Kick-off: electric actuator for burner dampers

Our burner customers need a rotary actuator that sets the air damper or gas butterfly valve of medium and large burners. They now link dampers by hand or buy the drive from outside. We make burner components on our own lines, with our own tooling and assembly staff, and plan 20,000 units a year.

**Performance**
- 10 Nm running torque, 90 degrees in 30 s, on 230 V, 50 Hz. The drive motor may take 10 W.
- Holds 5 Nm without power.
- A jammed damper, with the supply left on, must do no harm.

**Control and setting**
- Five changeover contacts: open, closed, low fire and two spare. Each can be set on site anywhere from 0 to 135 degrees and must follow the damper shaft itself. A relay input selects low fire.
- With the cover off, a fitter can turn the damper by hand without power. The drive re-engages by itself.

**Fit to the burner**
- 10 h9 shaft, standing 25 to 28 mm out of the mounting face.
- Four M5 bolts on 79 x 122 mm, the shaft on the centreline and 33 mm from the nearer pair.
- Three M5 thread-forming screws: 26 mm either side of the shaft, and 24 mm from it toward the far pair. A 6 mm locating pin lies 86.5 mm from it the same way.
- Two cables through M20 glands, cores of 0.5 to 2.5 mm², each with its own earth. The burner control fuses the supply at 6.3 A.
- At most 110 x 195 x 195 mm over everything, shaft and closed cable entries included.
- At most 2.3 kg, because some dampers carry the actuator on a light bracket.

**Environment**
- -20 to +60 °C, IP54 with glands fitted.

**Cost**
- Factory cost of 55 euros at most, assembled and tested. Tooling may be spread over several years. Assembly time may not.

Processes and suppliers are open.

---

**Half a watt at the shaft, but a jam to survive**

Ninety degrees in 30 s is 3 degrees a second, or 0.5 rpm. At 10 Nm that is only 0.5 W. The hard cases are the jammed damper with the supply on, and 5 Nm held with the supply off.

A DC motor would need a supply, a current limit and a speed control. A reversible synchronous motor runs straight from 230 V, keeps its speed with the mains and can be bought stall-proof. It needs only a capacitor, and that serves the 55 euros. I take one of 10 W, 375 rpm and 35 mNm, with 6 mNm of detent torque. 375 / 0.5 asks for a ratio of 750.

A worm would save stages, but at 30 per cent efficiency it gives 35 mNm x 750 x 0.3 = 7.9 Nm, which is too little. Five spur stages do it: 12:45, 12:40, 12:45, 12:48 and 12:48. At 0.9 a mesh, 35 mNm x 750 x 0.59 = 15.5 Nm. That is my margin in running and my load in a jam, though meshes that lose less would pass on more then, at most 35 mNm x 750 = 26 Nm.

**Where the motor goes**

The contacts must follow the damper shaft, so I put their cams on the shaft's own axis, with no gear between. The cam drum is 85.5 mm long. A motor in line with it would add about 40 mm to a height of 176.5 mm and break the 195 mm limit. The motor therefore stands beside the drum, hung from a 3 mm steel gear plate. The gears lie between that plate and the burner face.

The housing must hold axle bores in line, carry the bolts and earth both cables. I choose die-cast A380 aluminium. I estimate it at 0.46 kg. In zinc with the same walls, 2.4 times as dense, it would add over 0.6 kg and break the 2.3 kg limit. Die casting gives bosses, ribs and 2.5 to 4 mm walls in one shot, for 1 degree of draft outside and 1.5 to 3 inside. Only holes, seats and threads are machined. The cover carries no drive load, so it is moulded in flame-retardant PC-ABS, 2.3 mm thick.

**Gears, each in the cheapest material that lasts**

At 10 Nm the last mesh carries 10 / 0.024 = 417 N. In a jam it carries about 650 N. On a 12-tooth, module 1 pinion over 9.5 mm, that is 650 / (9.5 x 1 x 0.33) = 207 MPa at the root. No plastic gear bears that. Cutting every gear from bar would, but the cost aim speaks against it. The three slow gears are pressed and sintered steel, hardened and oil-impregnated.

The first gear is acetal. Its pinion sees 33 N in a jam: 33 / (4.6 x 0.6 x 0.33) = 36 MPa. The second gear needs a steel pinion, since 98 N on module 0.6 over 5 mm is 99 MPa. That pinion is 18.4 mm long round a 3 mm bore, too slender to press well from powder. I have it hobbed from 16MnCr5 bar, and a polyamide wheel is moulded round its knurl. All pinions take a profile shift of 0.3, which keeps twelve teeth from being undercut.

The third and fourth gears run on fixed 5 mm pins, pressed into the casting by 4 mm stubs and steadied by the plate. The fourth gear's pin is the most loaded. Its meshes push with 444 and 154 N. Held rigidly in the casting and propped without play at the plate, its stub sees about 3.0 Nm, and 3,000 / 6.4 mm³ is 470 MPa, or some 730 MPa in a jam. The pin's 0.04 mm of play in the plate adds somewhat to both. So does the notch at the stub's sharp shoulder. That case-hardened steel takes it isn't shown. I count it as a weak spot: the stub must become thicker, with a radius at its shoulder, and needs a fatigue sum.

The output shaft is C45, ground to 9.97 mm, inside 10 h9. Counting only the 8 mm circle within the flats at its tip, 15.5 Nm gives 154 MPa. The last wheel slips on to a 12 mm seat and is held by a key and a circlip, so its brittle hub has no press stress. Two sintered bronze bushes stand 27.8 mm apart, face to face. The front one takes 238 N at 10 Nm, which is 2.4 MPa on 10 x 10 mm. At half a revolution a minute, ball bearings would buy nothing.

**Letting go by hand**

A clutch on the output would have to carry the full torque. I disengage where force is small. A push pin lifts the second gear with its axle by 6.5 mm, until its wheel stands 0.5 mm clear of the first gear's pinion. Its own long pinion stays in mesh with the third gear. A spring returns it, with 12 N at home and 20 N when pushed. The tooth ends that meet are pointed, so they find their gaps. The fitter has to hold the pin while turning the shaft. I accept that, because nobody can then leave the drive disengaged.

**Contacts a fitter can set**

An encoder would need electronics that the burner control doesn't ask for. Five cams on the drum work five microswitches directly. One cam shape serves all five, because its lobe spans 150 degrees and its low part 170, both more than the 135 of travel.

Locking screws would cost assembly time and a tool at each setting. Instead a 50 N spring presses cams and scale rings together, and each cam turns by finger or screwdriver. The rings are keyed to the hub, so that turning one cam moves the next by less than a degree. Crush ribs press the hub's flat against the shaft's, so the drum has no play. A scale in 5 degree steps shows each switching angle.

The switches sit at the cams' 12 mm pitch on one board, with terminals, relay and capacitor. That saves wiring each switch by hand. The board lies in a glass-filled PBT carrier, screwed to the gear plate, which also steadies the drum's far end. A guard covers the solder side.

**Water and wires**

The burner's M5 bolts pass through ears outside the gear chamber, and the other screw and pin holes in the face are blind. A lip seal closes the shaft. A moulded EPDM gasket closes the cover, squeezed from 3.1 to 2.5 mm. The cover screws lie inside it, so each has a sealing washer.

A separate moulded plate takes the two M20 glands in 20.2 mm holes, and its hexagonal pockets hold the lock nuts. Glands are fitted with the plate off. The cores enter a pocket walled off from the gears and run through a duct and under the motor to the plugs. A fence keeps them off the cams. Each earth core has its own clamp on the casting. Three leads join the motor to the board.

**Assembly**

The casting lies on its face, and nearly everything goes in from the cover side: bush and pins, gears and shaft, plate, motor, drum, carrier and duct. Board and guard go in from the side. Four long screws hold the cover. For service they come out, and terminals, cams and release pin are open to hand.

**Check against the brief**

- 10 Nm: to be tested. The motor should give 15.5 Nm, but mesh efficiency is assumed, and the pin's stub, once strengthened, needs a life test.
- 90 degrees in 30 s: met, 375 / 750 = 0.5 rpm at 50 Hz.
- Motor power: met by its rating, 10 W of 10 W allowed, which the maker must guarantee.
- Holding 5 Nm: to be tested. Detent alone gives 6 mNm x 750 = 4.5 Nm. Friction must supply the rest, and I left out a brake to save its cost. If friction can't be relied on, the motor needs 5 / 750 = 6.7 mNm of detent, or a brake must come in.
- Jam: to be tested. The motor is stall-proof, but long stress on warm acetal and the 730 MPa or more at the stub need proof. First, teeth, shaft and stub must be recalculated for up to 26 Nm.
- Contacts: met, five over 0 to 135 degrees. The relay for low fire sits on the board, and its circuit is still to be tested. Low fire can be reached from the open side only, which keeps the circuit simple; the burner customers have yet to be asked if that is enough.
- Hand release: to be tested. There is 0.5 mm between tooth ends, but only about 0.15 if the first gear floats up, and tolerances could use that up. They must be added up, and the second wheel made narrower if they do.
- Burner interface: met. The shaft stands 26.5 mm out, or 25.7 above the bolt rims, within 25 to 28. The bolts lie on 79 x 122 mm, and the other holes 26, 24 and 86.5 mm from the shaft, as asked.
- Cables: met, with M20 entries, terminals to 2.5 mm² and two earth clamps.
- 6.3 A fuse: to be tested. Switches (10 A), plugs (12 A) and the relay's contacts (16 A) are rated above it, but the board's heating still needs proof.
- Size: met, 96 x 175 x 176.5 mm within 110 x 195 x 195.
- Mass: met by estimate, 2.0 kg of 2.3.
- IP54 and -20 to +60 °C: to be tested.
- Cost: not costed. Parts, assembly and testing must still be priced against the 55 euros. The mains motor, net-shape gears, single cam shape and single board serve it.

Two more points stay open. There is no hard stop, so a failed end switch lets the drive run on to the damper's own stop, and a failed low-fire switch lets it run on past low fire. Either can leave the flame with too much gas or too little air, so the idle sides of these three switches report the position reached. The control plug's seven poles just suffice for neutral, three commands and three reports. Before release the burner control must be proved to shut off the fuel when a report is overdue. The low-fire report also comes anywhere below low fire, even with the damper closed, so the control must also be proved to call for low fire only after the open report. I also expect about 1.2 degrees of backlash at the shaft, still to be measured. The cams don't see it, but the damper can move within it, so the customers must say how much their flames allow.

design.py (build123d, millimetres) builds the pieces and their assembly, and ends with product, the parts list, where each made piece names the folder of its shop programs. Its other words: bodies: what moves as one, the first standing still; joins: how the copies of a body hold; joints: a tree, each at 0 in the pose drawn; flexible: thin and springy; stops: copies that meet at the end of a range; couples: gears, screws, belts and cables; followers: pushed along until they touch; springs: their two ends; cables: drawn only; order: each copy with the way it comes from, and how far; show: about six seconds of the product at work; stands: false if it is held, hung or bolted down; mounted: what a wall, door or bench holds; part_of: the larger machine; yearly: how many are made in a year; spec: the ratings, loads, sizes and flows of such a product; drives: what moves each axis; tools: tool points with their payload; tolerances: datums, sizes and fits that matter, by piece. Part 1 of 2:

FILE: design.py
"""Rotary actuator for burner dampers: 10 Nm, 90 degrees in 30 s, 230 V. It stands on its cover, the shaft on the z axis."""
from functools import cache
from math import acos, atan2, cos, degrees, hypot, pi, radians, sin, sqrt, tan

from build123d import *


# Housing. Half widths and lengths hold at the rim.
FACE, RIM = 150, 98  # heights of the mounting face and of the rim that meets the cover
END, BACK, TAIL = -120.5, 18.5, 40  # y of the cable end, of the gear chamber's end and of the tail behind the shaft
NARROW, WIDE, TAIL_WIDTH = 32.4, 46.6, 33
CORNER, STEP_SLANT = 6, 8
COLUMN_Y = -76.5
COLUMNS = [(s * x, y) for x, y in ((WIDE - CORNER, COLUMN_Y), (TAIL_WIDTH - CORNER, TAIL - CORNER)) for s in (1, -1)]
WALL, SIDE_WALL, TOP_WALL = 3.2, 4, 3.5
DRAFT, CORE_DRAFT, BOSS_DRAFT = 1, 1.5, 3
CEILING = FACE - TOP_WALL
EAR_Y, EAR, EAR_RADIUS = -99.5, 4.8, (5.5, 4)
PANEL_Y, PANEL_Z, PANEL_DEPTH, PANEL_BLEND = (-76, 14), 105.5, 1.6, 2.5
GATE_PADS, GATE_PAD = (-58, -28, 2), (13, 1.5, 0.3)
FIXING_HOLES = [(x, y) for x in (-39.5, 39.5) for y in (-89, 33)]  # M5 bolts, 79 x 122
INNER_HOLES = [(26, 0), (-26, 0), (0, -24)]  # M5 thread-forming screws
LOCATOR = (0, -86.5)  # 6 mm locating pin
FIXING_D, INNER_D, LOCATOR_D, INNER_DEPTH, LOCATOR_DEPTH = 5.8, 4.6, 6, 10, 7
RIM_HEIGHT, FIXING_RIM, INNER_RIM = 0.8, 11, 10.4
SEAT_D = 16  # takes the shaft seal and the front bush
PARTITION_Y, PARTITION = -99, 2.5  # walls the cable pocket off from the gears

# Cover
COVER_WALL, COVER_DRAFT = 2.3, 1.5
SHOULDER, BAND_FOOT, BAND, BAND_TOP = 31, 88.5, 91, 97.2  # heights of the screw seats, the band's bevel, the band and its lip
BAND_PROUD = 1.3
COVER_NARROW, COVER_WIDE, COVER_END, COVER_BACK = 29.2, 41.7, -118.6, 16.6  # at the cover's closed end
COVER_TAIL, COVER_TAIL_WIDTH, COVER_NECK = 35, 28.5, 20
COVER_STEP, COVER_SCOOP = (-81.9, -80.4), (-76.2, -70.4)  # y of the step at the narrow and at the wide wall, above and below the screw seats
COLUMN_FOOT, COLUMN_BORE, COLUMN_WAIST, COLUMN_DRAFT = 5, 4.5, 47, 0.6
SCREW_SEAL = (4, 8, 0.8)  # the screws lie inside the gasket: a sealing washer clings to each, under the whole head; 0.6 Nm
GROOVE, GROOVE_Z = (-2.3, -0.1), 95.5  # gasket groove, measured out from the housing's rim
GASKET, GASKET_HEIGHT = (-1.9, -0.5), 3.1
NUB_D, NUBS = 2.4, 28  # wider than the groove, they keep the gasket in the loose cover
# Tabs on ribs lead the cover into the housing: place on the housing's inner wall, and the way inward
TABS = [(s * x, y, 90 + s * turn) for x, y, turn in ((20, END + WALL, 0), (NARROW - WALL, -94, 90), (WIDE - SIDE_WALL, -25, 90), (12, TAIL - WALL, 180)) for s in (1, -1)]
TAB_WIDTH, TAB_DEPTH, TAB_HEIGHT, TAB_PLAY, TAB_LEAD = 1.4, 2.2, 2.5, 0.2, 1

# Cable plate: two plain entries for M20 glands with threads of 6 to 15. They are fitted with the plate off, their lock nuts in the hollow hexagons
PLATE_W, PLATE_H, PLATE_T, PLATE_Z = 64, 45.6, 7, 123.8
ENTRIES, ENTRY_D = [(-14.5, 0), (14.5, 0)], 20.2
HEX_AF, HEX_RISE, PLATE_WALL = 29.4, 3.8, 2.5
NUT_POCKETS = [(24.4, PLATE_T + HEX_RISE - PLATE_WALL), (27.3, 6.2)]  # across flats and depth: for 24 brass nuts, and 26 or 27 polyamide ones
ENTRY_RING, ENTRY_RING_RISE = 25.5, 0.4
PLATE_SCREWS = [(0, 18.3), (-27, -18.4), (27, -18.4)]
SCREW_SEAT, SCREW_RECESS = 5.7, 10
PLATE_RIM, PLATE_RECESS, PLATE_GASKET, GASKET_AF = 1, 1.4, 2, 26.5  # the gasket is closed-cell EPDM, soft enough for three screws to keep the plate flat
PLATE_CORES = [[(-10, -18.4, 0.8), (10, -18.4, 0.8), (0, -12.4, 0.8)], [(17.5, 18.4, 0.8), (27.7, 12.4, 0.8), (27.7, 18.4, 0.8)], [(-27.7, 18.4, 0.8), (-27.7, 12.4, 0.8), (-17.5, 18.4, 0.8)]]
WINDOW_D = 20.5  # passes a gland's thread
PLUG_FLANGE, PLUG_LIP, PLUG_BORE, PLUG_LENGTH, PLUG_EDGE, PLUG_MOUTH = 23.6, 2, 17.2, 9, 0.5, 1.6
PLUG_BARB, BARB_SPAN, BARB_BACK = 0.4, 24, 35  # the sloping back lets it pull out by hand

# Gear train, 750 : 1: module, teeth of pinion and wheel, from the motor on
# Teeth, axles and thrust faces are greased for life with 4 g of a PAO grease that suits plastics, -20 to +60 C; sintered gears are oil-impregnated.
# At 10 Nm the meshes carry 7, 19, 57, 145 and 417 N: 21 MPa at the root of the acetal pinion, and 560, 640 and 770 MPa on the hardened steel flanks.
STAGES = [(0.5, 12, 45), (0.6, 12, 40), (0.6, 12, 45), (0.8, 12, 48), (1.0, 12, 48)]
SHIFT, BACKLASH = 0.3, [0.1, 0.15, 0.1, 0.12, 0.12]  # profile shift of the pinions; backlash of each pair
BEARINGS = [330, 310, 200, 210, 295]  # direction in which each pinion lies from its wheel
WHEEL_Z = [(104.5, 108.5), (109, 115), (122, 127), (128, 134), (117.5, 127)]
PINION_Z = [(104.5, 110), (108.5, 115), (115, 127), (127, 134), (116, 128)]
RELEASE_STAGE, POINT, POINT_LAND = 1, 0.7, 0.1  # the teeth that slide into mesh are pointed at the ends that meet
DECK, DECK_T, DECK_LEAD = 104, 3, 0.3  # top and thickness of the gear plate, lead-in of its seats
BOSS_Z, BUSH_Z = 134.3, 137.8  # ends of the axle bosses and of the bush's boss
AXLE_D, AXLE_STUB, FAST_AXLE_D, FAST_STUB, STUB_LENGTH = 5, 4, 2.5, 3, 9
PRESS, BUSH_PRESS, PLAY, GEAR_LEAD = 0.03, 0.04, 0.04, 0.3
PINION_SEAT, PINION_FOOT = 6, 108.6  # the second pinion runs through its wheel, and stands on the release spacer
DECK_SCREWS = [(-36, -61.5), (-36, 5), (21, -86), (13, 27)]
DOWELS, DOWEL_D, DOWEL_LENGTH = [(-13, 27), (35.5, -40)], 4, 10
LOCK_WASHER, FIRST_WEB = 0.5, 2
RELEASE_D, RELEASE_TRAVEL, RELEASE_Z = 3, 6.5, (68, 139.5)
RELEASE_COLLAR, COLLAR_Z, COLLAR_ROOT = 4.6, (127.2, 128.5), 0.25
RELEASE_BOSS_Z = COLLAR_Z[1] + RELEASE_TRAVEL
BUTTON_D, BUTTON_Z, BUTTON_SEAT, KNURL_GRIP = 6.5, (55, 78), 2.9, 0.1  # the seat is knurled

# An earth terminal on the casting for each cable, and the duct that leads the other cores past the rim and the motor
EARTHS, EARTH_Z, EARTH_CLAMP = [(20, -101), (-20, -101)], 100.5, (9, 8, 3.2)
DUCT_WIDTH, DUCT_Y, DUCT_END, DUCT_WALL, DUCT_EAR = 26, (-114.5, -99.5), 52, 1.6, 3.7
DUCT_SCREWS = [(11, -92.5), (-11, -92.5)]

# Output shaft
SHAFT_D, SHAFT_TIP, TIP_AF, TIP_LENGTH = 10, FACE + 26.5, 8, 6
JOURNAL = SHAFT_D - 0.03  # runs in the bushes, and is the coupling's seat: ISO 286 10 h9
SHAFT_FOOT, SHAFT_FLAT, SHAFT_THREAD = 78, 3.5, 10.5  # inner end
WHEEL_SEAT, SLIP, HUB_D, HUB_Z = 12, 0.02, 24, 110.5  # the wheel slips on, and is held by key and circlip
COLLAR_D, COLLAR_TOP = 14, 133.3  # leaves the shaft 0.5 of end play
KEY, KEY_LENGTH, KEY_SINK, KEYWAY = 4, 14, 2.5, 7.8  # DIN 6885 A 4 x 4 x 14
RING_GROOVE = (11.5, 1.1)  # DIN 471 12
BUSH_LENGTH, BUSH_FLANGE, BUSH_FLANGE_D, WASHER_T, SEAL_T = 7, 3, 22, 1, 4  # ISO 2795 10 x 16 x 10

# Motor
MOTOR_D, MOTOR_LENGTH, MOTOR_FLANGE, MOTOR_PILOT, MOTOR_EARS, MOTOR_TURN = 50, 38, 1, 12, 60, 45

# Cam drum
DRUM_TOP, DRUM_FOOT, DRUM_FLANGE, DRUM_D, DRUM_BORE, DRUM_FLOOR = 94, 8.5, 3, 14, 8, 2.5
DRUM_KEYS, DRUM_KEY_DEPTH = {0: 3, 180: 2}, 1  # direction and width of the hub's two slots, unlike so that a ring fits one way only
DRUM_PLAY, KEY_PLAY, CAM_PLAY, SLAB_DRAFT = 0.25, 0.1, 0.15, 0.6
RIB_WAYS, RIB_D, RIB_LENGTH, RIB_PRESS = (135, 225), 1.2, 8, 0.08  # crush ribs press the hub's flat on the shaft's, so that the drum has no backlash
HUB_LEAD = 1
CAM_PITCH, CAM_T, CAM_BASE, CAM_LOBE, LOBE_SPAN, LOBE_RAMP = 12, 3, 15.5, 18.5, 150, 20
NOTCH, NOTCH_STEP = (1.4, 0.9), 30  # width and depth of the notches by which a screwdriver turns a cam
SCALE_R, SCALE_WALL, TICK_STEP, TRAVEL = 14, 2, 10, 135
SETTINGS = [(90, True), (0, False), (10, False), (30, True), (60, True)]  # switching angle of cams I to V, and whether the lobe presses above it
CAM_Z = [DRUM_TOP - DRUM_FLANGE - CAM_T / 2 - k * CAM_PITCH for k in range(len(SETTINGS))]
CLIP_Z, CLIP_GROOVE, CLIP_T = 19.7, 12, 1.3  # DIN 6799 12
DIAL_R, DIAL_T, DIAL_HUB = 17, 2, 2.2

# Board and switch carrier, in y and z
BOARD_X, BOARD_T, BOARD_Y, BOARD_Z = 34, 1.6, (-62, 10.5), (12, 96)
BOARD_SCREWS = [(-58, 72), (6.5, 71.5), (6.5, 20), (-58, 16)]  # their shanks keep 6 from live copper
SWITCH, SWITCH_Y, SWITCH_PITCH, SWITCH_HOLE = (19.8, 6.4, 10), -7, 7.5, 1.2
LEVER_PIVOT, LEVER_LENGTH, ROLLER_R = (BOARD_X - 11, -15), 15.4, 2.2  # a pressed roller keeps 1.1 from the case
POLE_PITCH = 5.08
HEADERS = {"J1": (7, -42.5, 50, 90), "J2": (6, -36.7, 18, 90), "J3": (3, -26, 78, 0)}  # poles, centre and turn from upright: control, auxiliary switches, motor
HEADER_OFFSET = 0.5  # the body of an MSTBVA 5.08 header lies off its row of pins
RELAY_AT, RELAY, RELAY_HEIGHT = (-45.6, 35.3), (29, 12.7), 15.7
CAPACITOR_AT, CAPACITOR, CAPACITOR_HEIGHT = (-37, 80), (10.5, 26.5), 19  # its case keeps 2.5 from the motor's can
RELAY_PINS, CAPACITOR_PINS = [(x, y) for x in (-12.5, 2.5, 7.5, 12.5) for y in (-3.75, 3.75)], [(0, -11.25), (0, 11.25)]  # from the part's centre, in the board's x and y
SOLDER_HOLES = [(at[0] - x, at[1] + y) for at, places in ((RELAY_AT, RELAY_PINS), (CAPACITOR_AT, CAPACITOR_PINS)) for x, y in places]
CARRIER_X, CARRIER_WALL, TRAY_X, GRID_X = 29, 2, 37.3, 23
FENCE_X, FENCE_Y, FENCE_Z = -2, -21.8, (29, 60)  # keeps the installer's wires off the cams
GUARD_WALL, GUARD_GAP, GUARD_CUP = 1.2, 0.2, 6
CARRIER_FOOT, FOOT_HOLE, BRACKET_Z, BRACKET_PLAY = 2.5, 3.4, 12.2, 0.2
CARRIER_SCREWS = [(32, -68.5), (19, -27), (24, 18.5)]

UP = (Align.CENTER, Align.CENTER, Align.MIN)
DOWN = (Align.CENTER, Align.CENTER, Align.MAX)
DECK_UNDER = DECK - DECK_T
CABLE_END = Plane((0, END, PLATE_Z), (1, 0, 0), (0, -1, 0))
BOARD_PLANE = Plane((BOARD_X + BOARD_T, 0, 0), (0, -1, 0), (-1, 0, 0))


def slope(angle):
    return tan(radians(angle))


def polar(radius, angle, start=(0, 0)):
    return start[0] + radius * cos(radians(angle)), start[1] + radius * sin(radians(angle))


def train():
    """Place and turn of rotor, gears 1 to 4 and output wheel, so that each tooth stands in a gap."""
    places, turns = [(0, 0)], [0]
    for (module, small, large), way in zip(STAGES[::-1], BEARINGS[::-1]):
        places.insert(0, polar(module * (small + large) / 2, way, places[0]))
        turns.insert(0, (way + 180 + (way - turns[0]) * large / small + 180 / small) % 360)
    return places, turns


AXES, TURNS = train()
MOTOR_SCREWS = [polar(MOTOR_EARS / 2, MOTOR_TURN + a, AXES[0]) for a in (0, 180)]
CABLE_SCREWS = [(x, PLATE_Z + z) for x, z in PLATE_SCREWS]


def mirrored(half):
    """A closed outline from its half on +x."""
    return half + [(-x, y, r) for x, y, r in half[::-1]]


def grown(corners, by):
    """An anticlockwise outline of corners (x, y, radius), moved outward."""
    out = []
    for a, b, c in zip(corners[-1:] + corners[:-1], corners, corners[1:] + corners[:1]):
        u, v = (Vector(b[:2]) - Vector(a[:2])).normalized(), (Vector(c[:2]) - Vector(b[:2])).normalized()
        place = Vector(b[:2]) + (u + v).cross(Vector(0, 0, 1)) * (by / (1 + u.dot(v)))
        out.append((place.X, place.Y, b[2] and max(b[2] + by * (1 if u.cross(v).Z > 0 else -1), 0.5)))
    return out


def section(corners, z=0, by=0, plane=Plane.XY):
    """The sketch of an outline with rounded corners, at height z."""
    corners, arcs = grown(corners, by), []
    for a, b, c in zip(corners[-1:] + corners[:-1], corners, corners[1:] + corners[:1]):
        p = Vector(b[:2])
        u, v = (Vector(a[:2]) - p).normalized(), (Vector(c[:2]) - p).normalized()
        half = acos(u.dot(v)) / 2
        arcs.append((p + u * (b[2] / tan(half)), p + (u + v).normalized() * (b[2] / sin(half) - b[2]), p + v * (b[2] / tan(half))))
    with BuildSketch(plane.offset(z)) as sketch:
        with BuildLine():
            for corner, arc, following in zip(corners, arcs, arcs[1:] + arcs[:1]):
                if corner[2]:
                    ThreePointArc(*arc)
                Line(arc[2], following[0])
        make_face()
    return sketch.sketch


def tapered(corners, z0, z1, draft, by=0, plane=Plane.XY):
    """Two sections of an outline that narrows from z0 to z1 by its draft."""
    return [section(corners, z0, by, plane), section(corners, z1, by - abs(z1 - z0) * slope(draft), plane)]


def box_outline(x0, x1, y0, y1, radius):
    return [(x0, y0, radius), (x1, y0, radius), (x1, y1, radius), (x0, y1, radius)]


def profile(points):
    """The half section of a round piece, from points (radius, z)."""
    with BuildSketch(Plane.XZ) as sketch:
        with BuildLine():
            Polyline(*points, close=True)
        make_face()
    return sketch.sketch


def turned(points):
    with BuildPart() as part:
        revolve(profile(points), Axis.Z)
    return part.part


def lofted(sections):
    with BuildPart() as part:
        loft(sections, ruled=True)
    return part.part


def peg(radius, z0, z1, draft):
    """A round boss or core pin that has its radius at z0 and widens toward z1."""
    return turned([(0, z0), (radius, z0), (radius + abs(z1 - z0) * slope(draft), z1), (0, z1)])


def blind_hole(d, depth, core=None, core_depth=None, lead=0.3):
    """A chamfered hole from z = 0 upward, with the drilled hole and its point beyond."""
    core, core_depth = core or d, core_depth or depth
    step = [(d / 2, depth), (core / 2, depth)] if core < d else []
    return turned([(0, 0), (d / 2 + lead, 0), (d / 2, lead), *step, (core / 2, core_depth), (0, core_depth + core / 2 * slope(20))])


RIM_OUTLINE = mirrored([(NARROW, END, 0.8), (NARROW, COLUMN_Y - CORNER * slope(45 - STEP_SLANT / 2) - (WIDE - NARROW) * slope(STEP_SLANT), 6),
                        (WIDE, COLUMN_Y - CORNER * slope(45 - STEP_SLANT / 2), CORNER), (WIDE, BACK, 1.5), (TAIL_WIDTH, BACK + 0.6, 2), (TAIL_WIDTH, TAIL, CORNER)])
EAR_OUTLINE = mirrored([(NARROW, END, 0.8), (NARROW, EAR_Y, 0.8), (WIDE, EAR_Y, EAR_RADIUS[0]), (WIDE, TAIL, EAR_RADIUS[1])])
ROOM_OUTLINE = mirrored([(NARROW - WALL, END + WALL, 3), (NARROW - WALL, COLUMN_Y - 3.5, 5), (WIDE - SIDE_WALL, COLUMN_Y - 2, 3), (WIDE - SIDE_WALL, BACK - WALL, 3),
                         (TAIL_WIDTH - WALL, BACK - WALL, 3), (TAIL_WIDTH - WALL, TAIL - WALL, 3)])
TAP_DEPTH = {"cover": 15, "deck": 11, "cable": 7.6}
FIT_DEPTH = {"stub": STUB_LENGTH + 0.5, "dowel": DOWEL_LENGTH - DECK_T + 0.5, "release": RELEASE_Z[1] + RELEASE_TRAVEL - RELEASE_BOSS_Z + 0.3}


def housing_section(outline, z):
    """The cable end is square to the face, for the cable plate; the other walls lean in."""
    lean = (z - RIM) * slope(DRAFT)
    return section([(x, y - lean * (y == END), r + lean * (y == END)) for x, y, r in outline], z, -lean)


def ear_underside(x):
    return FACE - EAR - (WIDE - abs(x)) * slope(2)


def rib(a, b, z, width=2.5, draft=CORE_DRAFT):
    """A rib from a to b that hangs from the ceiling down to z."""
    plane = Plane((*a, 0), (b[0] - a[0], b[1] - a[1], 0), (0, 0, 1))
    return lofted(tapered(box_outline(0, hypot(b[0] - a[0], b[1] - a[1]), -width / 2, width / 2, 0), z, CEILING + 1, -draft, plane=plane))


def sunken_panel(outline, wall):
    """Its bevelled sides blend into its floor."""
    with BuildPart() as panel:
        loft([section(outline, 0.5, 0.5, wall), section(outline, -PANEL_DEPTH, -PANEL_DEPTH, wall)], ruled=True)
        fillet(panel.faces().sort_by(Axis(wall.origin, wall.z_dir))[0].edges(), PANEL_BLEND)
    return panel.part


@cache
def housing_skin():
    with BuildPart() as ears:
        loft([housing_section(EAR_OUTLINE, z) for z in (FACE - 2 * EAR, FACE)], ruled=True)
        with BuildSketch(Plane.XZ):
            Polygon((-WIDE, ear_underside(WIDE)), (0, ear_underside(0)), (WIDE, ear_underside(WIDE)), (WIDE, FACE + 1), (-WIDE, FACE + 1), align=None)
        extrude(amount=-END + 1, both=True, mode=Mode.INTERSECT)
    with BuildPart() as skin:
        loft([housing_section(RIM_OUTLINE, z) for z in (RIM, FACE)], ruled=True)
        add(ears.part)
        # Sunken side panels, open toward the mounting face
        for side in (1, -1):
            wall = Plane((side * WIDE, 0, RIM), (0, side, 0), (side, 0, slope(DRAFT)))
            panel = box_outline(*sorted(side * y for y in PANEL_Y), PANEL_Z - RIM, FACE - RIM + 9, 3)
            add(sunken_panel(panel, wall), mode=Mode.SUBTRACT)
        chamfer(skin.faces().sort_by(Axis.Z)[-1].edges(), 0.4)
        for holes, d in ((FIXING_HOLES, FIXING_RIM), (INNER_HOLES, INNER_RIM)):
            with Locations(*[(x, y, FACE) for x, y in holes]):
                add(turned([(0, 0), (d / 2, 0), (d / 2 - 0.25, RIM_HEIGHT - 0.3), (d / 2 - 0.7, RIM_HEIGHT), (0, RIM_HEIGHT)]))
        # Stubs of the trimmed gate
        length, height, proud = GATE_PAD
        for y in GATE_PADS:
            loft(tapered(box_outline(WIDE - 2, WIDE + proud, y - length / 2, y + length / 2, 0), RIM, RIM + height, 5), ruled=True)
    return skin.part


@cache
def housing_room():
    """The gear chamber and the cable pocket, with their bosses and ribs"""
    top = CEILING + 1
    ribs = [rib((-NARROW, PARTITION_Y), (NARROW, PARTITION_Y), DECK_UNDER, PARTITION)]
    # The posts of the gear plate are each tied to the nearest wall
    posts = DECK_SCREWS + DOWELS
    ribs += [rib((x, y), (NARROW - 2, y) if y < COLUMN_Y else (x, TAIL - 1) if y > BACK else ((WIDE - 3) * x / abs(x), y), DECK + 1) for x, y in posts]
    ties = [((0, 0), p) for p in (*INNER_HOLES, AXES[4], (0, TAIL - 1))] + list(zip(AXES[1:4], AXES[2:5]))
    ties += [(AXES[4], DOWELS[1]), (AXES[2], (3 - WIDE, AXES[2][1])), (AXES[1], LOCATOR), (LOCATOR, (0, PARTITION_Y))]
    ribs += [rib(a, b, CEILING - 6, draft=BOSS_DRAFT) for a, b in ties]
    # Lands for the cable plate's screws
    for x, z in CABLE_SCREWS:
        across = (-3.5, 3.5) if x == 0 else sorted((x - 3.5 * x / abs(x), NARROW * x / abs(x)))
        ribs.append(lofted(tapered(box_outline(*across, END, END + 11.5, 2), max(z - 4.5, RIM + 3), top, -CORE_DRAFT)))
    bosses = [(COLUMNS, 3.9, RIM, CORE_DRAFT), (posts, 3.7, DECK, CORE_DRAFT), (EARTHS, 3.7, EARTH_Z, CORE_DRAFT),
              ([(0, 0)], 10.5, BUSH_Z, BOSS_DRAFT), (INNER_HOLES, 4.5, BUSH_Z, BOSS_DRAFT), ([LOCATOR], 5.2, FACE - LOCATOR_DEPTH - 4, BOSS_DRAFT),
              (AXES[1:2], 3.6, BOSS_Z, BOSS_DRAFT), (AXES[2:3], 3.6, RELEASE_BOSS_Z, BOSS_DRAFT), (AXES[3:5], 4.4, BOSS_Z, BOSS_DRAFT)]
    with BuildPart() as room:
        loft(tapered(ROOM_OUTLINE, RIM, CEILING, CORE_DRAFT), ruled=True)
        add(ribs, mode=Mode.SUBTRACT)
        add([Pos(p) * peg(radius, z, top, draft) for places, radius, z, draft in bosses for p in places], mode=Mode.SUBTRACT)
        fillet(room.faces().group_by(Axis.Z)[-1].edges(), 0.6)
    return room.part


@cache
def housing_shell():
    with BuildPart() as shell:
        add(housing_skin())
        add(housing_room(), mode=Mode.SUBTRACT)
        with Locations(*[CABLE_END * Pos(x, z) for x, z in ENTRIES]):
            add(peg(WINDOW_D / 2, -WALL - 3, 1, BOSS_DRAFT), mode=Mode.SUBTRACT)
    return shell.part


# Holes drilled from the mounting face: places, height of the mouth, diameter, depth, chamfer
FACE_HOLES = [(FIXING_HOLES, FACE + RIM_HEIGHT, FIXING_D, EAR + 2, 0.3), (INNER_HOLES, FACE + RIM_HEIGHT, INNER_D, INNER_DEPTH, 0.7), ([LOCATOR], FACE, LOCATOR_D, LOCATOR_DEPTH, 0.6)]
# Blind M4 threads for cover, gear plate and earth: places, height of the mouth, depth
TAPPED_HOLES = [(COLUMNS, RIM, TAP_DEPTH["cover"]), (DECK_SCREWS, DECK, TAP_DEPTH["deck"]), (EARTHS, EARTH_Z, TAP_DEPTH["deck"])]
# Reamed seats of axles and dowels: places, height of the mouth, diameter, depth
REAMED_HOLES = [(AXES[3:5], BOSS_Z, AXLE_STUB, FIT_DEPTH["stub"]), (AXES[1:2], BOSS_Z, FAST_STUB, FIT_DEPTH["stub"]),
                (AXES[2:3], RELEASE_BOSS_Z, RELEASE_D, FIT_DEPTH["release"]), (DOWELS, DECK, DOWEL_D, FIT_DEPTH["dowel"])]
TAP_DRILL, TAP_RUNOUT, CABLE_RUNOUT, REAM_STOCK, REAM_RUNOUT, SEAT_LEAD = 3.3, 2, 1.2, 0.2, 0.8, 0.4


def make_housing():
    seat = SEAT_D / 2
    holes = [turned([(0, BUSH_Z), (seat + SEAT_LEAD, BUSH_Z), (seat, BUSH_Z + SEAT_LEAD), (seat, FACE - SEAT_LEAD), (seat + SEAT_LEAD, FACE), (0, FACE)])]
    holes += [Location((*p, z), (180, 0, 0)) * blind_hole(d, depth, lead=lead) for places, z, d, depth, lead in FACE_HOLES for p in places]
    holes += [Pos(*p, z) * blind_hole(4, depth, TAP_DRILL, depth + TAP_RUNOUT) for places, z, depth in TAPPED_HOLES for p in places]
    holes += [Pos(*p, z) * blind_hole(d, depth, d - REAM_STOCK, depth + REAM_RUNOUT) for places, z, d, depth in REAMED_HOLES for p in places]
    holes += [Location((x, END, z), (-90, 0, 0)) * blind_hole(4, TAP_DEPTH["cable"], TAP_DRILL, TAP_DEPTH["cable"] + CABLE_RUNOUT) for x, z in CABLE_SCREWS]
    with BuildPart() as housing:
        add(housing_shell())
        add(holes, mode=Mode.SUBTRACT)
    return housing.part


def cover_outline(step, tail_width, radius):
    """The cover's wall, taken down to its closed end."""
    return mirrored([(COVER_NARROW, COVER_END, 0.6), (COVER_NARROW, step[0], 6.5), (COVER_WIDE, step[1], radius), (COVER_WIDE, COVER_BACK, 0.6),
                     (tail_width, COVER_BACK, 4), (tail_width, COVER_TAIL, radius)])


COVER_UPPER, COVER_LOWER = cover_outline(COVER_STEP, COVER_TAIL_WIDTH, 1), cover_outline(COVER_SCOOP, COVER_NECK, 5.5)


def cover_section(outline, z, by=0):
    return section(grown(outline, z * slope(COVER_DRAFT)), z, by)


@cache
def cover_skin():
    with BuildPart() as skin:
        loft([cover_section(COVER_LOWER, z) for z in (0, SHOULDER)], ruled=True)
        chamfer(skin.faces().sort_by(Axis.Z)[0].edges(), 0.4)
        loft([cover_section(COVER_UPPER, z) for z in (SHOULDER, BAND_FOOT)], ruled=True)
        loft([cover_section(COVER_UPPER, BAND_FOOT), section(RIM_OUTLINE, BAND, BAND_PROUD - 0.15)], ruled=True)
        loft([section(RIM_OUTLINE, BAND, BAND_PROUD - 0.15), section(RIM_OUTLINE, BAND_TOP, BAND_PROUD)], ruled=True)
        with Locations(*COLUMNS):
            add(turned([(0, SHOULDER), (COLUMN_FOOT, SHOULDER), (CORNER + BAND_PROUD - 0.25, BAND), (0, BAND)]))
    return skin.part


def at_tabs():
    return [Location((x, y, 0), (0, 0, way)) for x, y, way in TABS]


def cover_tab():
    """Stands on its rib above the rim, x inward from the housing's wall"""
    steps = [(0, TAB_PLAY), (TAB_HEIGHT / 2, TAB_PLAY + 0.05), (TAB_HEIGHT, TAB_PLAY + TAB_LEAD)]
    return lofted([section(box_outline(out, TAB_DEPTH, -TAB_WIDTH / 2, TAB_WIDTH / 2, 0), RIM + z, -z * slope(COLUMN_DRAFT)) for z, out in steps])


@cache
def cover_room():
    """The inside of the cover"""
    shelf = SHOULDER + COVER_WALL
    with BuildPart() as room:
        loft([cover_section(COVER_LOWER, z, -COVER_WALL) for z in (COVER_WALL, shelf)], ruled=True)
        loft([cover_section(COVER_UPPER, z, -COVER_WALL) for z in (shelf, BAND)], ruled=True)
        extrude(section(RIM_OUTLINE, BAND), RIM - BAND)
        # Nowhere wider than the mouth, so that the core draws
        loft(tapered(RIM_OUTLINE, RIM, 0, COLUMN_DRAFT, -WALL), ruled=True, mode=Mode.INTERSECT)
        with Locations(*COLUMNS):
            add(peg(COLUMN_FOOT - 0.3, RIM, shelf, COLUMN_DRAFT), mode=Mode.SUBTRACT)
        tab_rib = lofted(tapered(box_outline(-WALL, TAB_DEPTH, -TAB_WIDTH / 2, TAB_WIDTH / 2, 0), RIM, 0, -COLUMN_DRAFT))
        add([place * tab_rib for place in at_tabs()], mode=Mode.SUBTRACT)
    return room.part


def column_cores():
    """A column's bore, cored from the screw's seat and from the rim."""
    return [peg(COLUMN_BORE / 2, COLUMN_WAIST, end, COLUMN_DRAFT) for end in (SHOULDER, RIM)]


def make_cover():
    with BuildPart() as cover:
        add(cover_skin())
        extrude(section(RIM_OUTLINE, GROOVE_Z, GROOVE[1]), RIM - GROOVE_Z, mode=Mode.SUBTRACT)
        # The inner lip meets the housing and so sets the gasket's squeeze
        extrude(section(RIM_OUTLINE, GROOVE_Z, GROOVE[0]), RIM - GROOVE_Z)
        add(cover_room(), mode=Mode.SUBTRACT)
        with Locations(*COLUMNS):
            add(column_cores(), mode=Mode.SUBTRACT)
        add([place * cover_tab() for place in at_tabs()])
    return cover.part


def make_cover_gasket():
    middle = section(RIM_OUTLINE, 0, sum(GASKET) / 2).wire()
    with BuildPart() as gasket:
        extrude(section(RIM_OUTLINE, 0, GASKET[1]), GASKET_HEIGHT)
        extrude(section(RIM_OUTLINE, 0, GASKET[0]), GASKET_HEIGHT, mode=Mode.SUBTRACT)
        with Locations(*[middle @ ((k + 0.5) / NUBS) for k in range(NUBS)]):
            Cylinder(NUB_D / 2, GASKET_HEIGHT / 2, align=UP)
    return gasket.part


def make_screw_seal():
    return ring(*SCREW_SEAL)


def hexagon(across, centre, radius):
    return [(*polar(across / sqrt(3), 30 + 60 * k, centre), radius) for k in range(6)]


def twin_hexagon(across, radius):
    """The outline of the two entries' hexagons, joined at a waist."""
    corner, middle = across / sqrt(3), ENTRIES[1][0]
    half = [(middle, -corner, radius), (middle + across / 2, -corner / 2, radius), (middle + across / 2, corner / 2, radius), (middle, corner, radius), (0, corner - middle * slope(30), radius)]
    return half + [(-x, -y, r) for x, y, r in half]


def plate_recess():
    """The gasket's bed behind the cable plate, which passes inside the three screws."""
    x, y, (_, top), (side, low) = PLATE_W / 2 - PLATE_RIM, PLATE_H / 2 - PLATE_RIM, PLATE_SCREWS[0], PLATE_SCREWS[2]
    return mirrored([(side - 5, -y, 1), (side - 5, low + 4.5, 3), (x, low + 4.5, 1), (x, y, 1), (5, y, 1), (5, top - 5, 3)])


def make_cable_plate():
    corner, top = HEX_AF / sqrt(3), PLATE_T + HEX_RISE
    with BuildPart() as plate:
        loft(tapered(box_outline(-PLATE_W / 2, PLATE_W / 2, -PLATE_H / 2, PLATE_H / 2, 1.5), 0, PLATE_T, 1.5), ruled=True)
        fillet(plate.faces().sort_by(Axis.Z)[-1].edges(), 0.6)
        loft(tapered(twin_hexagon(HEX_AF, 1.5), PLATE_T, top, 5, 0.2), ruled=True)
        fillet(plate.faces().sort_by(Axis.Z)[-1].edges(), 0.9)
        fillet([e for e in plate.edges().filter_by_position(Axis.Z, PLATE_T, PLATE_T) if abs(e.center().Y) < corner + 1 and abs(e.center().X) < PLATE_W / 2 - 1.2], 0.9)
        with Locations(*[(x, y, top) for x, y in ENTRIES]):
            Cylinder(ENTRY_RING / 2, ENTRY_RING_RISE, align=UP)
        # Screw seats, open toward the nearest edges
        for x, y in PLATE_SCREWS:
            reach = SCREW_RECESS / 2
            across = (-reach, reach) if x == 0 else sorted((x - reach * x / abs(x), x * 2))
            extrude(section(box_outline(*across, *sorted((y - reach * y / abs(y), y * 2)), reach - 0.1), SCREW_SEAT), PLATE_T - SCREW_SEAT, mode=Mode.SUBTRACT)
        with Locations(*PLATE_SCREWS):
            add(peg(2.2, SCREW_SEAT, 0, 1), mode=Mode.SUBTRACT)
        # Gasket bed, nut pockets and cores behind
        extrude(section(plate_recess()), PLATE_RECESS, mode=Mode.SUBTRACT)
        for core in PLATE_CORES:
            loft(tapered(core, PLATE_RECESS, PLATE_T - PLATE_WALL, 2), ruled=True, mode=Mode.SUBTRACT)
        for entry in ENTRIES:
            for across, depth in NUT_POCKETS:
                loft(tapered(hexagon(across, entry, 0.8), depth, 0, -1), ruled=True, mode=Mode.SUBTRACT)
        with Locations(*ENTRIES):
            Cylinder(ENTRY_D / 2, top + 1, align=UP, mode=Mode.SUBTRACT)
    return plate.part


def gasket_outline():
    return grown(plate_recess(), -0.2)


def make_plate_gasket():
    with BuildPart() as gasket:
        extrude(section(gasket_outline()), PLATE_GASKET)
        extrude(section(twin_hexagon(GASKET_AF, 1.5)), PLATE_GASKET, mode=Mode.SUBTRACT)
    return gasket.part


def make_transit_plug():
    """A hollow cap whose two barbs snap behind the entry's wall; z = 0 is the underside of its flange."""
    grip, floor, behind = ENTRY_D / 2 - 0.03, PLUG_LIP - PLUG_LENGTH, -PLATE_WALL - ENTRY_RING_RISE
    crest, edge = behind - PLUG_BARB / slope(BARB_BACK), PLUG_FLANGE / 2
    with BuildPart() as plug:
        revolve(profile([(0, floor), (grip - 0.4, floor), (grip, behind), (grip, 0), (edge - 1, 0), (edge, PLUG_LIP / 2), (edge, PLUG_LIP), (PLUG_BORE / 2, PLUG_LIP),
                         (PLUG_BORE / 2 - 0.4, floor + 1.4), (0, floor + 1.4)]), Axis.Z)
        for k, radius in ((0, PLUG_MOUTH), (-1, PLUG_EDGE)):
            fillet(plug.faces().sort_by(Axis.Z)[-1].edges().sort_by(SortBy.RADIUS)[k], radius)
        barb = profile([(grip - 0.6, behind), (grip, behind), (grip + PLUG_BARB, crest), (grip + PLUG_BARB, crest - 0.3), (grip - 0.6, behind - 3)])
        for side in (0, 180):
            revolve(Rot(0, 0, side - BARB_SPAN / 2) * barb, Axis.Z, BARB_SPAN)
    return plug.part


def make_output_shaft():
    r, seat, shoulder = JOURNAL / 2, (WHEEL_SEAT - SLIP) / 2, DECK + BUSH_FLANGE + WASHER_T
    ring, groove, collar = RING_GROOVE[0] / 2, HUB_Z - RING_GROOVE[1], WHEEL_Z[4][1]
    with BuildPart() as shaft:
        revolve(profile([(0, SHAFT_FOOT), (r - 0.5, SHAFT_FOOT), (r, SHAFT_FOOT + 0.5), (r, shoulder), (seat - 0.4, shoulder), (seat, shoulder + 0.4), (seat, groove), (ring, groove),
                         (ring, HUB_Z), (seat, HUB_Z), (seat, collar), (COLLAR_D / 2, collar), (COLLAR_D / 2, COLLAR_TOP), (r, COLLAR_TOP), (r, SHAFT_TIP - 0.4),
                         (r - 0.4, SHAFT_TIP), (0, SHAFT_TIP)]), Axis.Z)
        with Locations(*[(side * (TIP_AF / 2 + 2), 0, SHAFT_TIP) for side in (1, -1)]):
            Box(4, SHAFT_D, TIP_LENGTH, align=DOWN, mode=Mode.SUBTRACT)
        # Flat and M4 thread for the cam drum, key seat for the wheel
        with Locations((SHAFT_FLAT + 2, 0, SHAFT_FOOT)):
            Box(4, SHAFT_D, DRUM_TOP + 0.5 - SHAFT_FOOT, align=UP, mode=Mode.SUBTRACT)
        with Locations((0, 0, SHAFT_FOOT)):
            add(blind_hole(4, SHAFT_THREAD, TAP_DRILL, SHAFT_THREAD + TAP_RUNOUT), mode=Mode.SUBTRACT)
        with BuildSketch(Plane.YZ.offset(WHEEL_SEAT / 2 - KEY_SINK)):
            with Locations((0, (HUB_Z + collar) / 2)):
                SlotOverall(KEY_LENGTH, KEY, rotation=90)
        extrude(amount=KEY, mode=Mode.SUBTRACT)
    return shaft.part


def pan_screw(d, length, head, height, lobes=True):
    """A pan head screw with a six-lobe or a cross recess."""
    with BuildPart() as screw:
        with BuildSketch(Plane.XZ):
            with BuildLine():
                Polyline((0.3 * head, height), (0, height), (0, -length), (0.39 * d, -length), (d / 2, 0.12 * d - length), (d / 2, 0), (head / 2, 0), (head / 2, 0.45 * height))
                RadiusArc((head / 2, 0.45 * height), (0.3 * head, height), -0.3 * head)
            make_face()
        revolve(axis=Axis.Z)
        with BuildSketch(Plane.XY.offset(height)):
            if lobes:
                Circle(0.49 * d)
                with PolarLocations(0.54 * d, 6):
                    Circle(0.19 * d, mode=Mode.SUBTRACT)
            else:
                Rectangle(d, 0.2 * d)
                Rectangle(0.2 * d, d)
        extrude(amount=-0.55 * height, mode=Mode.SUBTRACT)
    return screw.part


def make_cable_screw():
    return pan_screw(4, 12, 8, 3.1)


def make_long_screw():
    return pan_screw(4, 80, 8, 3.1)


def make_drum_screw():
    return pan_screw(4, 80, 8, 3.1)


def captive_screw(d, length, head, height, washer):
    # A pan head screw with its captive lock washer, whose face is z = 0; the washer is drawn flat
    with BuildPart() as screw:
        with Locations((0, 0, LOCK_WASHER)):
            add(pan_screw(d, length, head, height, lobes=False))
        Cylinder(washer / 2, LOCK_WASHER, align=UP)
    return screw.part


def make_deck_screw():
    return captive_screw(4, 12, 8, 3.1, 8)


def make_motor_screw():
    return captive_screw(3, 5, 5.6, 2.4, 6)


def make_earth_screw():
    return pan_screw(4, 12, 8, 3.1, lobes=False)


def make_small_screw():
    return captive_screw(3, 6, 5.6, 2.4, 7)


def make_board_screw():
    return pan_screw(2.9, 9.5, 5.5, 2.4, lobes=False)


def ring(bore, outside, height, z=0):
    return turned([(bore / 2, z), (outside / 2, z), (outside / 2, z + height), (bore / 2, z + height)])


@cache
def teeth(stage, wheel, pointed=False):
    """The involute outline of a stage's pinion or wheel, 20 degrees, one tooth on +x; pointed: the ridges in which such teeth end."""
    module, count, shift = STAGES[stage][0], STAGES[stage][1 + wheel], -SHIFT if wheel else SHIFT
    pitch, pressure = module * count / 2, radians(20)
    base, tip, root = pitch * cos(pressure), pitch + module * (shift + (0.5 if pointed else 1)), pitch - module * (1.25 - shift)
    foot = root + 0.25 * module
    start = max(base, foot)

    def half(r):
        if pointed:
            return degrees(POINT_LAND / 2 / r)
        roll = acos(min(base / r, 1))
        return degrees((pi / 2 + 2 * shift * tan(pressure) - BACKLASH[stage] / module / 2) / count + tan(pressure) - pressure - tan(roll) + roll)

    radii = [start + (tip - start) * f for f in (0, 0.1, 0.35, 0.65, 1)]
    edges = []
    for k in range(count):
        a, b = 360 * k / count, 360 * (k + 1) / count
        edges += [Edge.make_spline([polar(r, a + side * half(r)) for r in radii]) for side in (-1, 1)]
        edges.append(Edge.make_three_point_arc(polar(tip, a - half(tip)), polar(tip, a), polar(tip, a + half(tip))))
        edges.append(Edge.make_three_point_arc(polar(foot, a + half(start)), polar(root, (a + b) / 2), polar(foot, b - half(start))))
        if start > foot:
            edges += [Edge.make_line(polar(foot, a + side * half(start)), polar(start, a + side * half(start))) for side in (-1, 1)]
    return Face(Wire(edges))


@cache
def toothed(stage, wheel):
    z0, z1 = (WHEEL_Z if wheel else PINION_Z)[stage]
    with BuildPart() as part:
        if stage == RELEASE_STAGE:
            z0, z1 = (z0 + POINT, z1) if wheel else (z0, z1 - POINT)
            full, end = (z0, z0 - POINT) if wheel else (z1, z1 + POINT)
            loft([Pos(0, 0, full) * teeth(stage, wheel), Pos(0, 0, end) * teeth(stage, wheel, True)], ruled=True)
        extrude(Pos(0, 0, z0) * teeth(stage, wheel), z1 - z0, dir=(0, 0, 1))
    return part.part


def gear_bore(d, z0, z1, stock=0, lead=GEAR_LEAD):
    """A bore with a lead-in at each end; stock is what the blank keeps for sizing."""
    r, raw = d / 2, d / 2 - stock
    return turned([(0, z0), (r + lead, z0), (r, z0 + lead), *[(raw, z0 + lead), (raw, z1 - lead)] * bool(stock), (r, z1 - lead), (r + lead, z1), (0, z1)])


def gear_blank(stage):
    """The wheel of one stage with the pinion of the next; the moulded first one has a hub and a thin web."""
    z0, z1 = WHEEL_Z[stage]
    with BuildPart() as gear:
        add([toothed(stage, True), toothed(stage + 1, False)])
        if stage == 0:
            add(peg(3, DECK, z0, 0))
            revolve(profile([(3, z0), (9, z0), (8.9, z1 - FIRST_WEB), (3.1, z1 - FIRST_WEB)]), Axis.Z, mode=Mode.SUBTRACT)
    return gear.part


def gear_ends(stage):
    heights = WHEEL_Z[stage] + PINION_Z[stage + 1]
    return {0: DECK, 1: PINION_FOOT}.get(stage, min(heights)), max(heights)


def compound_gear(stage, bore, stock=0):
    with BuildPart() as gear:
        add(gear_blank(stage))
        add(gear_bore(bore, *gear_ends(stage), stock), mode=Mode.SUBTRACT)
    return gear.part


def make_first_gear():
    return compound_gear(0, FAST_AXLE_D)


def make_second_pinion():
    """Cut from bar and case-hardened, with a knurled seat for the second wheel."""
    with BuildPart() as pinion:
        add(toothed(2, False))
        revolve(profile(pin_profile([(PINION_SEAT, *gear_ends(1))])), Axis.Z)
        add(gear_bore(RELEASE_D, *gear_ends(1)), mode=Mode.SUBTRACT)
    return pinion.part


def make_second_wheel():
    """Moulded on to the second pinion's knurl."""
    z0, z1 = WHEEL_Z[1]
    with BuildPart() as wheel:
        add(toothed(1, True))
        for face, web in ((z0, z0 + 1.7), (z1, z1 - 1.7)):
            revolve(profile([(5.6, face), (9, face), (8.8, web), (5.8, web)]), Axis.Z, mode=Mode.SUBTRACT)
        add(peg(PINION_SEAT / 2, z0, z1, 0), mode=Mode.SUBTRACT)
    return wheel.part


def make_third_gear():
    return compound_gear(2, AXLE_D)


def make_fourth_gear():
    return compound_gear(3, AXLE_D)


def keyway(z0, z1):
    with BuildPart() as slot:
        with Locations((0, 0, z0)):
            Box(KEYWAY, KEY, z1 - z0, align=(Align.MIN, Align.CENTER, Align.MIN))
        fillet(slot.faces().sort_by(Axis.X)[-1].edges().filter_by(Axis.Z), 0.3)
    return slot.part


def output_wheel(stock=0):
    z0, z1 = WHEEL_Z[4]
    with BuildPart() as wheel:
        add([toothed(4, True), peg(HUB_D / 2, HUB_Z, z0, 0)])
        fillet([e for e in wheel.edges().filter_by(GeomType.CIRCLE).filter_by_position(Axis.Z, z0, z0) if e.is_closed], 0.8)
        add([gear_bore(WHEEL_SEAT, HUB_Z, z1, stock, 0.4), keyway(HUB_Z, z1)], mode=Mode.SUBTRACT)
    return wheel.part


def make_output_wheel():
    return output_wheel()


def pin_profile(steps, lead=0.3):
    """Half section of a pin from its steps (diameter, from, to), bottom up, with a lead at both ends."""
    points = [p for d, z0, z1 in steps for p in ((d / 2, z0), (d / 2, z1))]
    (r0, z0), (r1, z1) = points[0], points[-1]
    return [(0, z0), (r0 - lead, z0), (r0, z0 + lead), *points[1:-1], (r1, z1 - lead), (r1 - lead, z1), (0, z1)]


SLOW_AXLE = [(AXLE_D - PLAY, DECK_UNDER + 0.2, BOSS_Z), (AXLE_STUB + PRESS, BOSS_Z, BOSS_Z + STUB_LENGTH)]
FAST_AXLE = [(FAST_AXLE_D - PLAY, DECK_UNDER + 0.2, PINION_Z[1][1] + 0.3), (4, PINION_Z[1][1] + 0.3, BOSS_Z), (FAST_STUB + PRESS, BOSS_Z, BOSS_Z + STUB_LENGTH)]
RELEASE_AXLE = [(BUTTON_SEAT, RELEASE_Z[0], BUTTON_Z[1]), (RELEASE_D - PLAY, BUTTON_Z[1], COLLAR_Z[0]), (RELEASE_COLLAR, *COLLAR_Z), (RELEASE_D - PLAY, COLLAR_Z[1], RELEASE_Z[1])]
SMALL_CLIP = (2.3, 6, 0.6)  # DIN 6799 2.3; it rests on the gear plate, where the axle is hardly bent
SMALL_GROOVE = (DECK - 0.05, DECK + SMALL_CLIP[2])


def make_slow_axle():
    return turned(pin_profile(SLOW_AXLE))


def make_fast_axle():
    return turned(pin_profile(FAST_AXLE))


def make_release_axle():
    """Carries the second gear, and lifts it clear of the first when it is pushed."""
    with BuildPart() as axle:
        revolve(profile(pin_profile(RELEASE_AXLE)), Axis.Z)
        fillet([e for e in axle.edges().filter_by(GeomType.CIRCLE).filter_by_position(Axis.Z, *COLLAR_Z) if e.radius < RELEASE_D / 2], COLLAR_ROOT)
        add(ring(SMALL_CLIP[0], RELEASE_COLLAR, SMALL_GROOVE[1] - SMALL_GROOVE[0], SMALL_GROOVE[0]), mode=Mode.SUBTRACT)
    return axle.part


def make_release_pin():
    (z0, z1), r, grip = BUTTON_Z, BUTTON_D / 2, (BUTTON_SEAT - KNURL_GRIP) / 2
    return turned([(1.5, z0), (r - 0.8, z0), (r - 0.3, z0 + 0.5), (r, z1), (grip + 0.3, z1), (grip, z1 - 0.3), (grip, RELEASE_Z[0]), (0, RELEASE_Z[0]),
                   (0, RELEASE_Z[0] - 3), (1.3, RELEASE_Z[0] - 3)])


# The release spring presses with 12 to 20 N; the drum spring with 50, so that a cam slips at 0.25 Nm, or 13 N on its lobe
RELEASE_SPRING = dict(wire=0.7, outer=5.6, active_coils=17, free_length=33, fitted_length=DECK_UNDER - BUTTON_Z[1])
DRUM_END = CAM_Z[-1] + CAM_T / 2 - CAM_PITCH
SCALE_H = CAM_PITCH - CAM_T
DRUM_SPRING = dict(wire=1.8, outer=22, active_coils=3, free_length=25, fitted_length=DRUM_END + (SCALE_H - SCALE_WALL) / 2 - CLIP_Z - CLIP_T)


def coil(spring):
    return ring(spring["outer"] - 2 * spring["wire"], spring["outer"], spring["fitted_length"])


def make_release_spring():
    return coil(RELEASE_SPRING)


def make_drum_spring():
    return coil(DRUM_SPRING)


def e_clip(groove, outside, thickness):
    with BuildPart() as clip:
        with BuildSketch():
            Circle(outside / 2)
            Circle(groove / 2, mode=Mode.SUBTRACT)
            Polygon((0, -0.42 * groove), (outside, -0.6 * groove), (outside, 0.6 * groove), (0, 0.42 * groove), align=None, mode=Mode.SUBTRACT)
        extrude(amount=thickness)
    return clip.part


def make_small_clip():
    return e_clip(*SMALL_CLIP)


def make_drum_clip():
    return e_clip(CLIP_GROOVE, 23, CLIP_T)

def make_retaining_ring():
    groove = RING_GROOVE[0]
    with BuildPart() as circlip:
        with BuildSketch():
            with Locations((0.3, 0)):
                Circle(groove / 2 + 1.5)
            with Locations((-7.3, 2.2), (-7.3, -2.2)):
                Circle(1.7)
                Circle(0.8, mode=Mode.SUBTRACT)
            Circle(groove / 2, mode=Mode.SUBTRACT)
            Rectangle(groove, 1.6, align=(Align.MAX, Align.CENTER), mode=Mode.SUBTRACT)
        extrude(amount=1)
    return circlip.part


def make_key():
    with BuildPart() as key:
        with BuildSketch(Plane.YZ):
            SlotOverall(KEY_LENGTH, KEY, rotation=90)
        extrude(amount=KEY)
    return key.part


def make_bush():
    """ISO 2795 flanged bush; z = 0 is the back of its flange."""
    bore, r, flange = SHAFT_D / 2, (SEAT_D + BUSH_PRESS) / 2, BUSH_FLANGE_D / 2
    return turned([(bore + 0.3, -BUSH_FLANGE), (flange, -BUSH_FLANGE), (flange, 0), (r, 0), (r, BUSH_LENGTH - 0.5), (r - 0.5, BUSH_LENGTH), (bore + 0.3, BUSH_LENGTH),
                   (bore, BUSH_LENGTH - 0.3), (bore, 0.3 - BUSH_FLANGE)])


def make_thrust_washer():
    return ring(SHAFT_D + 0.1, COLLAR_D, WASHER_T)


def make_shaft_seal():
    r, lip = SEAT_D / 2 + 0.04, SHAFT_D / 2 - 0.2
    return turned([(r - 1, 0), (r, 0), (r, SEAL_T), (r - 1, SEAL_T), (r - 1, SEAL_T - 0.8), (lip + 0.9, SEAL_T - 0.8), (lip, 1.6), (lip, 1.2), (lip + 0.9, 0.8), (lip + 1.5, 2.2), (r - 1, 2.2)])


def make_short_spacer():
    return ring(AXLE_D + 0.1, 7, PINION_Z[4][0] - DECK)


def make_long_spacer():
    return ring(AXLE_D + 0.1, 7, WHEEL_Z[2][0] - DECK)


def make_release_spacer():
    return ring(RELEASE_D + 0.1, 5, PINION_FOOT - SMALL_GROOVE[1])


def make_dowel():
    # The grooves that hold its upper half in the housing are left plain
    return turned(pin_profile([(DOWEL_D, 0, DOWEL_LENGTH)], 0.4))


DECK_OUTLINE = mirrored([(28, -96.5, 3), (28, -74, 2), (35, -74, 3), (41.5, -67.5, 3), (41.5, 14, 3), (28, 14, 2), (28, 21, 3), (16, 35, 3)])
# Gear plate's holes: punched, reamed and tapped M3
DECK_PUNCHED = [(DECK_SCREWS, 4.5)]
DECK_REAMED = [([(0, 0)], SEAT_D), (AXES[:1], MOTOR_PILOT + 0.05), (AXES[3:5], AXLE_D), (AXES[2:3], RELEASE_D + 0.05), (AXES[1:2], FAST_AXLE_D), (DOWELS, DOWEL_D + 0.05)]
DECK_TAPPED = MOTOR_SCREWS + CARRIER_SCREWS + DUCT_SCREWS


def make_gear_plate():
    with BuildPart() as plate:
        with BuildSketch():
            add(section(DECK_OUTLINE))
            for places, d in DECK_PUNCHED + DECK_REAMED + [(DECK_TAPPED, 3)]:
                with Locations(*places):
                    Circle(d / 2, mode=Mode.SUBTRACT)
        extrude(amount=DECK_T)
        add([Pos(*p, DECK_T) * peg(d / 2, -DECK_LEAD, 0, 45) for places, d in DECK_REAMED for p in places], mode=Mode.SUBTRACT)
    return plate.part


MOTOR_OUTLET = 70  # direction of the motor's leads, from its flange


def make_motor_stator():
    """Two claw-pole halves in a plated can; z = 0 is the face of the flange."""
    r, waist = MOTOR_D / 2, -MOTOR_LENGTH / 2
    with BuildPart() as stator:
        revolve(profile([(0, -MOTOR_LENGTH - 2), (4, -MOTOR_LENGTH - 2), (5, -MOTOR_LENGTH), (r - 1.5, -MOTOR_LENGTH), (r, 1.5 - MOTOR_LENGTH), (r, waist - 1.5), (r - 1, waist - 0.5),
                         (r - 1, waist + 0.5), (r, waist + 1.5), (r, 0), (MOTOR_PILOT / 2, 0), (MOTOR_PILOT / 2, 2), (MOTOR_PILOT / 2 - 0.5, 2.5), (0, 2.5)]), Axis.Z)
        with BuildSketch():
            SlotCenterToCenter(MOTOR_EARS, 8)
            with Locations((MOTOR_EARS / 2, 0), (-MOTOR_EARS / 2, 0)):
                Circle(1.7, mode=Mode.SUBTRACT)
        extrude(amount=-MOTOR_FLANGE)
        with Locations(Rot(0, 0, MOTOR_OUTLET) * Pos(r, 0, waist)):
            Box(4, 10, 6)
        add([peg(1.52, -MOTOR_LENGTH, 3, 0), peg(11.5, 3.8 - MOTOR_LENGTH, -3.8, 0)], mode=Mode.SUBTRACT)
    return stator.part


def make_motor_rotor():
    """Ferrite ring, shaft and steel pinion."""
    with BuildPart() as rotor:
        add([toothed(0, False), peg(1.5, DECK_UNDER - MOTOR_LENGTH + 0.2, PINION_Z[0][0], 0), peg(11, DECK_UNDER - MOTOR_LENGTH + 4, DECK_UNDER - 4, 0)])
    return rotor.part


def keyed_bore(play, key_play):
    """The bore of what sits on the cam hub, with its two keys."""
    with BuildSketch() as bore:
        Circle((DRUM_D + play) / 2)
        for way, width in DRUM_KEYS.items():
            with Locations(Rot(0, 0, way) * Pos(DRUM_D / 2 - DRUM_KEY_DEPTH + play / 2, 0)):
                Rectangle(3, width - key_play, align=(Align.MIN, Align.CENTER), mode=Mode.SUBTRACT)
    return bore.sketch


def hub_cores():
    """The flatted seat for the shaft with its crush ribs, and the long core from the dial's end."""
    with BuildPart() as seat:
        with BuildSketch(Plane.XY.offset(SHAFT_FOOT)):
            Circle(SHAFT_D / 2 + 0.06)
            with Locations((SHAFT_FLAT, 0)):
                Rectangle(SHAFT_D, SHAFT_D, align=(Align.MIN, Align.CENTER), mode=Mode.SUBTRACT)
        extrude(amount=DRUM_TOP - SHAFT_FOOT)
        with Locations(*[(*polar((JOURNAL - RIB_PRESS + RIB_D) / 2, way), SHAFT_FOOT) for way in RIB_WAYS]):
            Cylinder(RIB_D / 2, RIB_LENGTH, align=UP, mode=Mode.SUBTRACT)
        add(peg(2.2, SHAFT_FOOT - DRUM_FLOOR, SHAFT_FOOT, 0))
    length = SHAFT_FOOT - DRUM_FLOOR - DRUM_FOOT
    return seat.part, peg(DRUM_BORE / 2 - length * slope(0.55), SHAFT_FOOT - DRUM_FLOOR, DRUM_FOOT, 0.55)


def drafted_slab(parting, bottom, top, top_draft=0):
    """A slab whose underside rises both ways from the parting at that x."""
    with BuildPart() as slab:
        with BuildSketch(Plane.XZ):
            Polygon(*[(parting + dx, bottom + abs(dx) * slope(SLAB_DRAFT)) for dx in (-50, 0, 50)], *[(parting + dx, top - abs(dx) * slope(top_draft)) for dx in (50, 0, -50)], align=None)
        extrude(amount=100, both=True)
    return slab.part


def make_cam_hub():
    r, under = DRUM_D / 2, DRUM_TOP - DRUM_FLANGE
    with BuildPart() as hub:
        add(peg(SCALE_R, under, DRUM_TOP, 0))
        add(drafted_slab(0, under, DRUM_TOP), mode=Mode.INTERSECT)
        revolve(profile([(0, DRUM_FOOT), (r - 0.5, DRUM_FOOT), (r, DRUM_FOOT + 0.5), (r, CLIP_Z), (CLIP_GROOVE / 2, CLIP_Z), (CLIP_GROOVE / 2, CLIP_Z + CLIP_T + 0.05),
                         (r, CLIP_Z + CLIP_T + 0.05), (r, DRUM_TOP), (0, DRUM_TOP)]), Axis.Z)
        for way, width in DRUM_KEYS.items():
            with Locations(Rot(0, 0, way) * Pos(r - DRUM_KEY_DEPTH, 0, DRUM_FOOT)):
                Box(2, width, under - CAM_T + 1 - DRUM_FOOT, align=(Align.MIN, Align.CENTER, Align.MIN), mode=Mode.SUBTRACT)
        add(list(hub_cores()), mode=Mode.SUBTRACT)
        chamfer(hub.faces().sort_by(Axis.Z)[-1].inner_wires()[0].edges(), HUB_LEAD)
    return hub.part


def make_cam():
    """The lobe runs anticlockwise from +x. An arrowhead stands opposite the point on each ramp at which the switch trips; the one that lies on the scale reads the switching angle."""
    lead = ramp_lead(CAM_TRIP)
    with BuildPart() as cam:
        with BuildSketch():
            with BuildLine():
                ThreePointArc(polar(CAM_LOBE, 0), polar(CAM_LOBE, LOBE_SPAN / 2), polar(CAM_LOBE, LOBE_SPAN))
                Line(polar(CAM_LOBE, LOBE_SPAN), polar(CAM_BASE, LOBE_SPAN + LOBE_RAMP))
                ThreePointArc(polar(CAM_BASE, LOBE_SPAN + LOBE_RAMP), polar(CAM_BASE, LOBE_SPAN / 2 + 180), polar(CAM_BASE, -LOBE_RAMP))
                Line(polar(CAM_BASE, -LOBE_RAMP), polar(CAM_LOBE, 0))
            make_face()
            Circle((DRUM_D + CAM_PLAY) / 2, mode=Mode.SUBTRACT)
        extrude(amount=CAM_T)
        with Locations(*[Rot(0, 0, angle) * Pos(CAM_LOBE, 0, CAM_T) for angle in range(NOTCH_STEP, LOBE_SPAN, NOTCH_STEP)]):
            Box(2 * (CAM_LOBE - CAM_BASE), *NOTCH, align=DOWN, mode=Mode.SUBTRACT)
        for angle in (180 - lead, 180 + LOBE_SPAN + lead):
            with BuildSketch(Plane(polar(SCALE_R + 0.2, angle) + (CAM_T,), polar(1, angle + 90) + (0,), polar(1, angle) + (0,))):
                Polygon((-1.4, 0), (1.4, 0), (0.3, 1.6), (-0.3, 1.6), align=None)
            extrude(amount=1.2)
    return cam.part
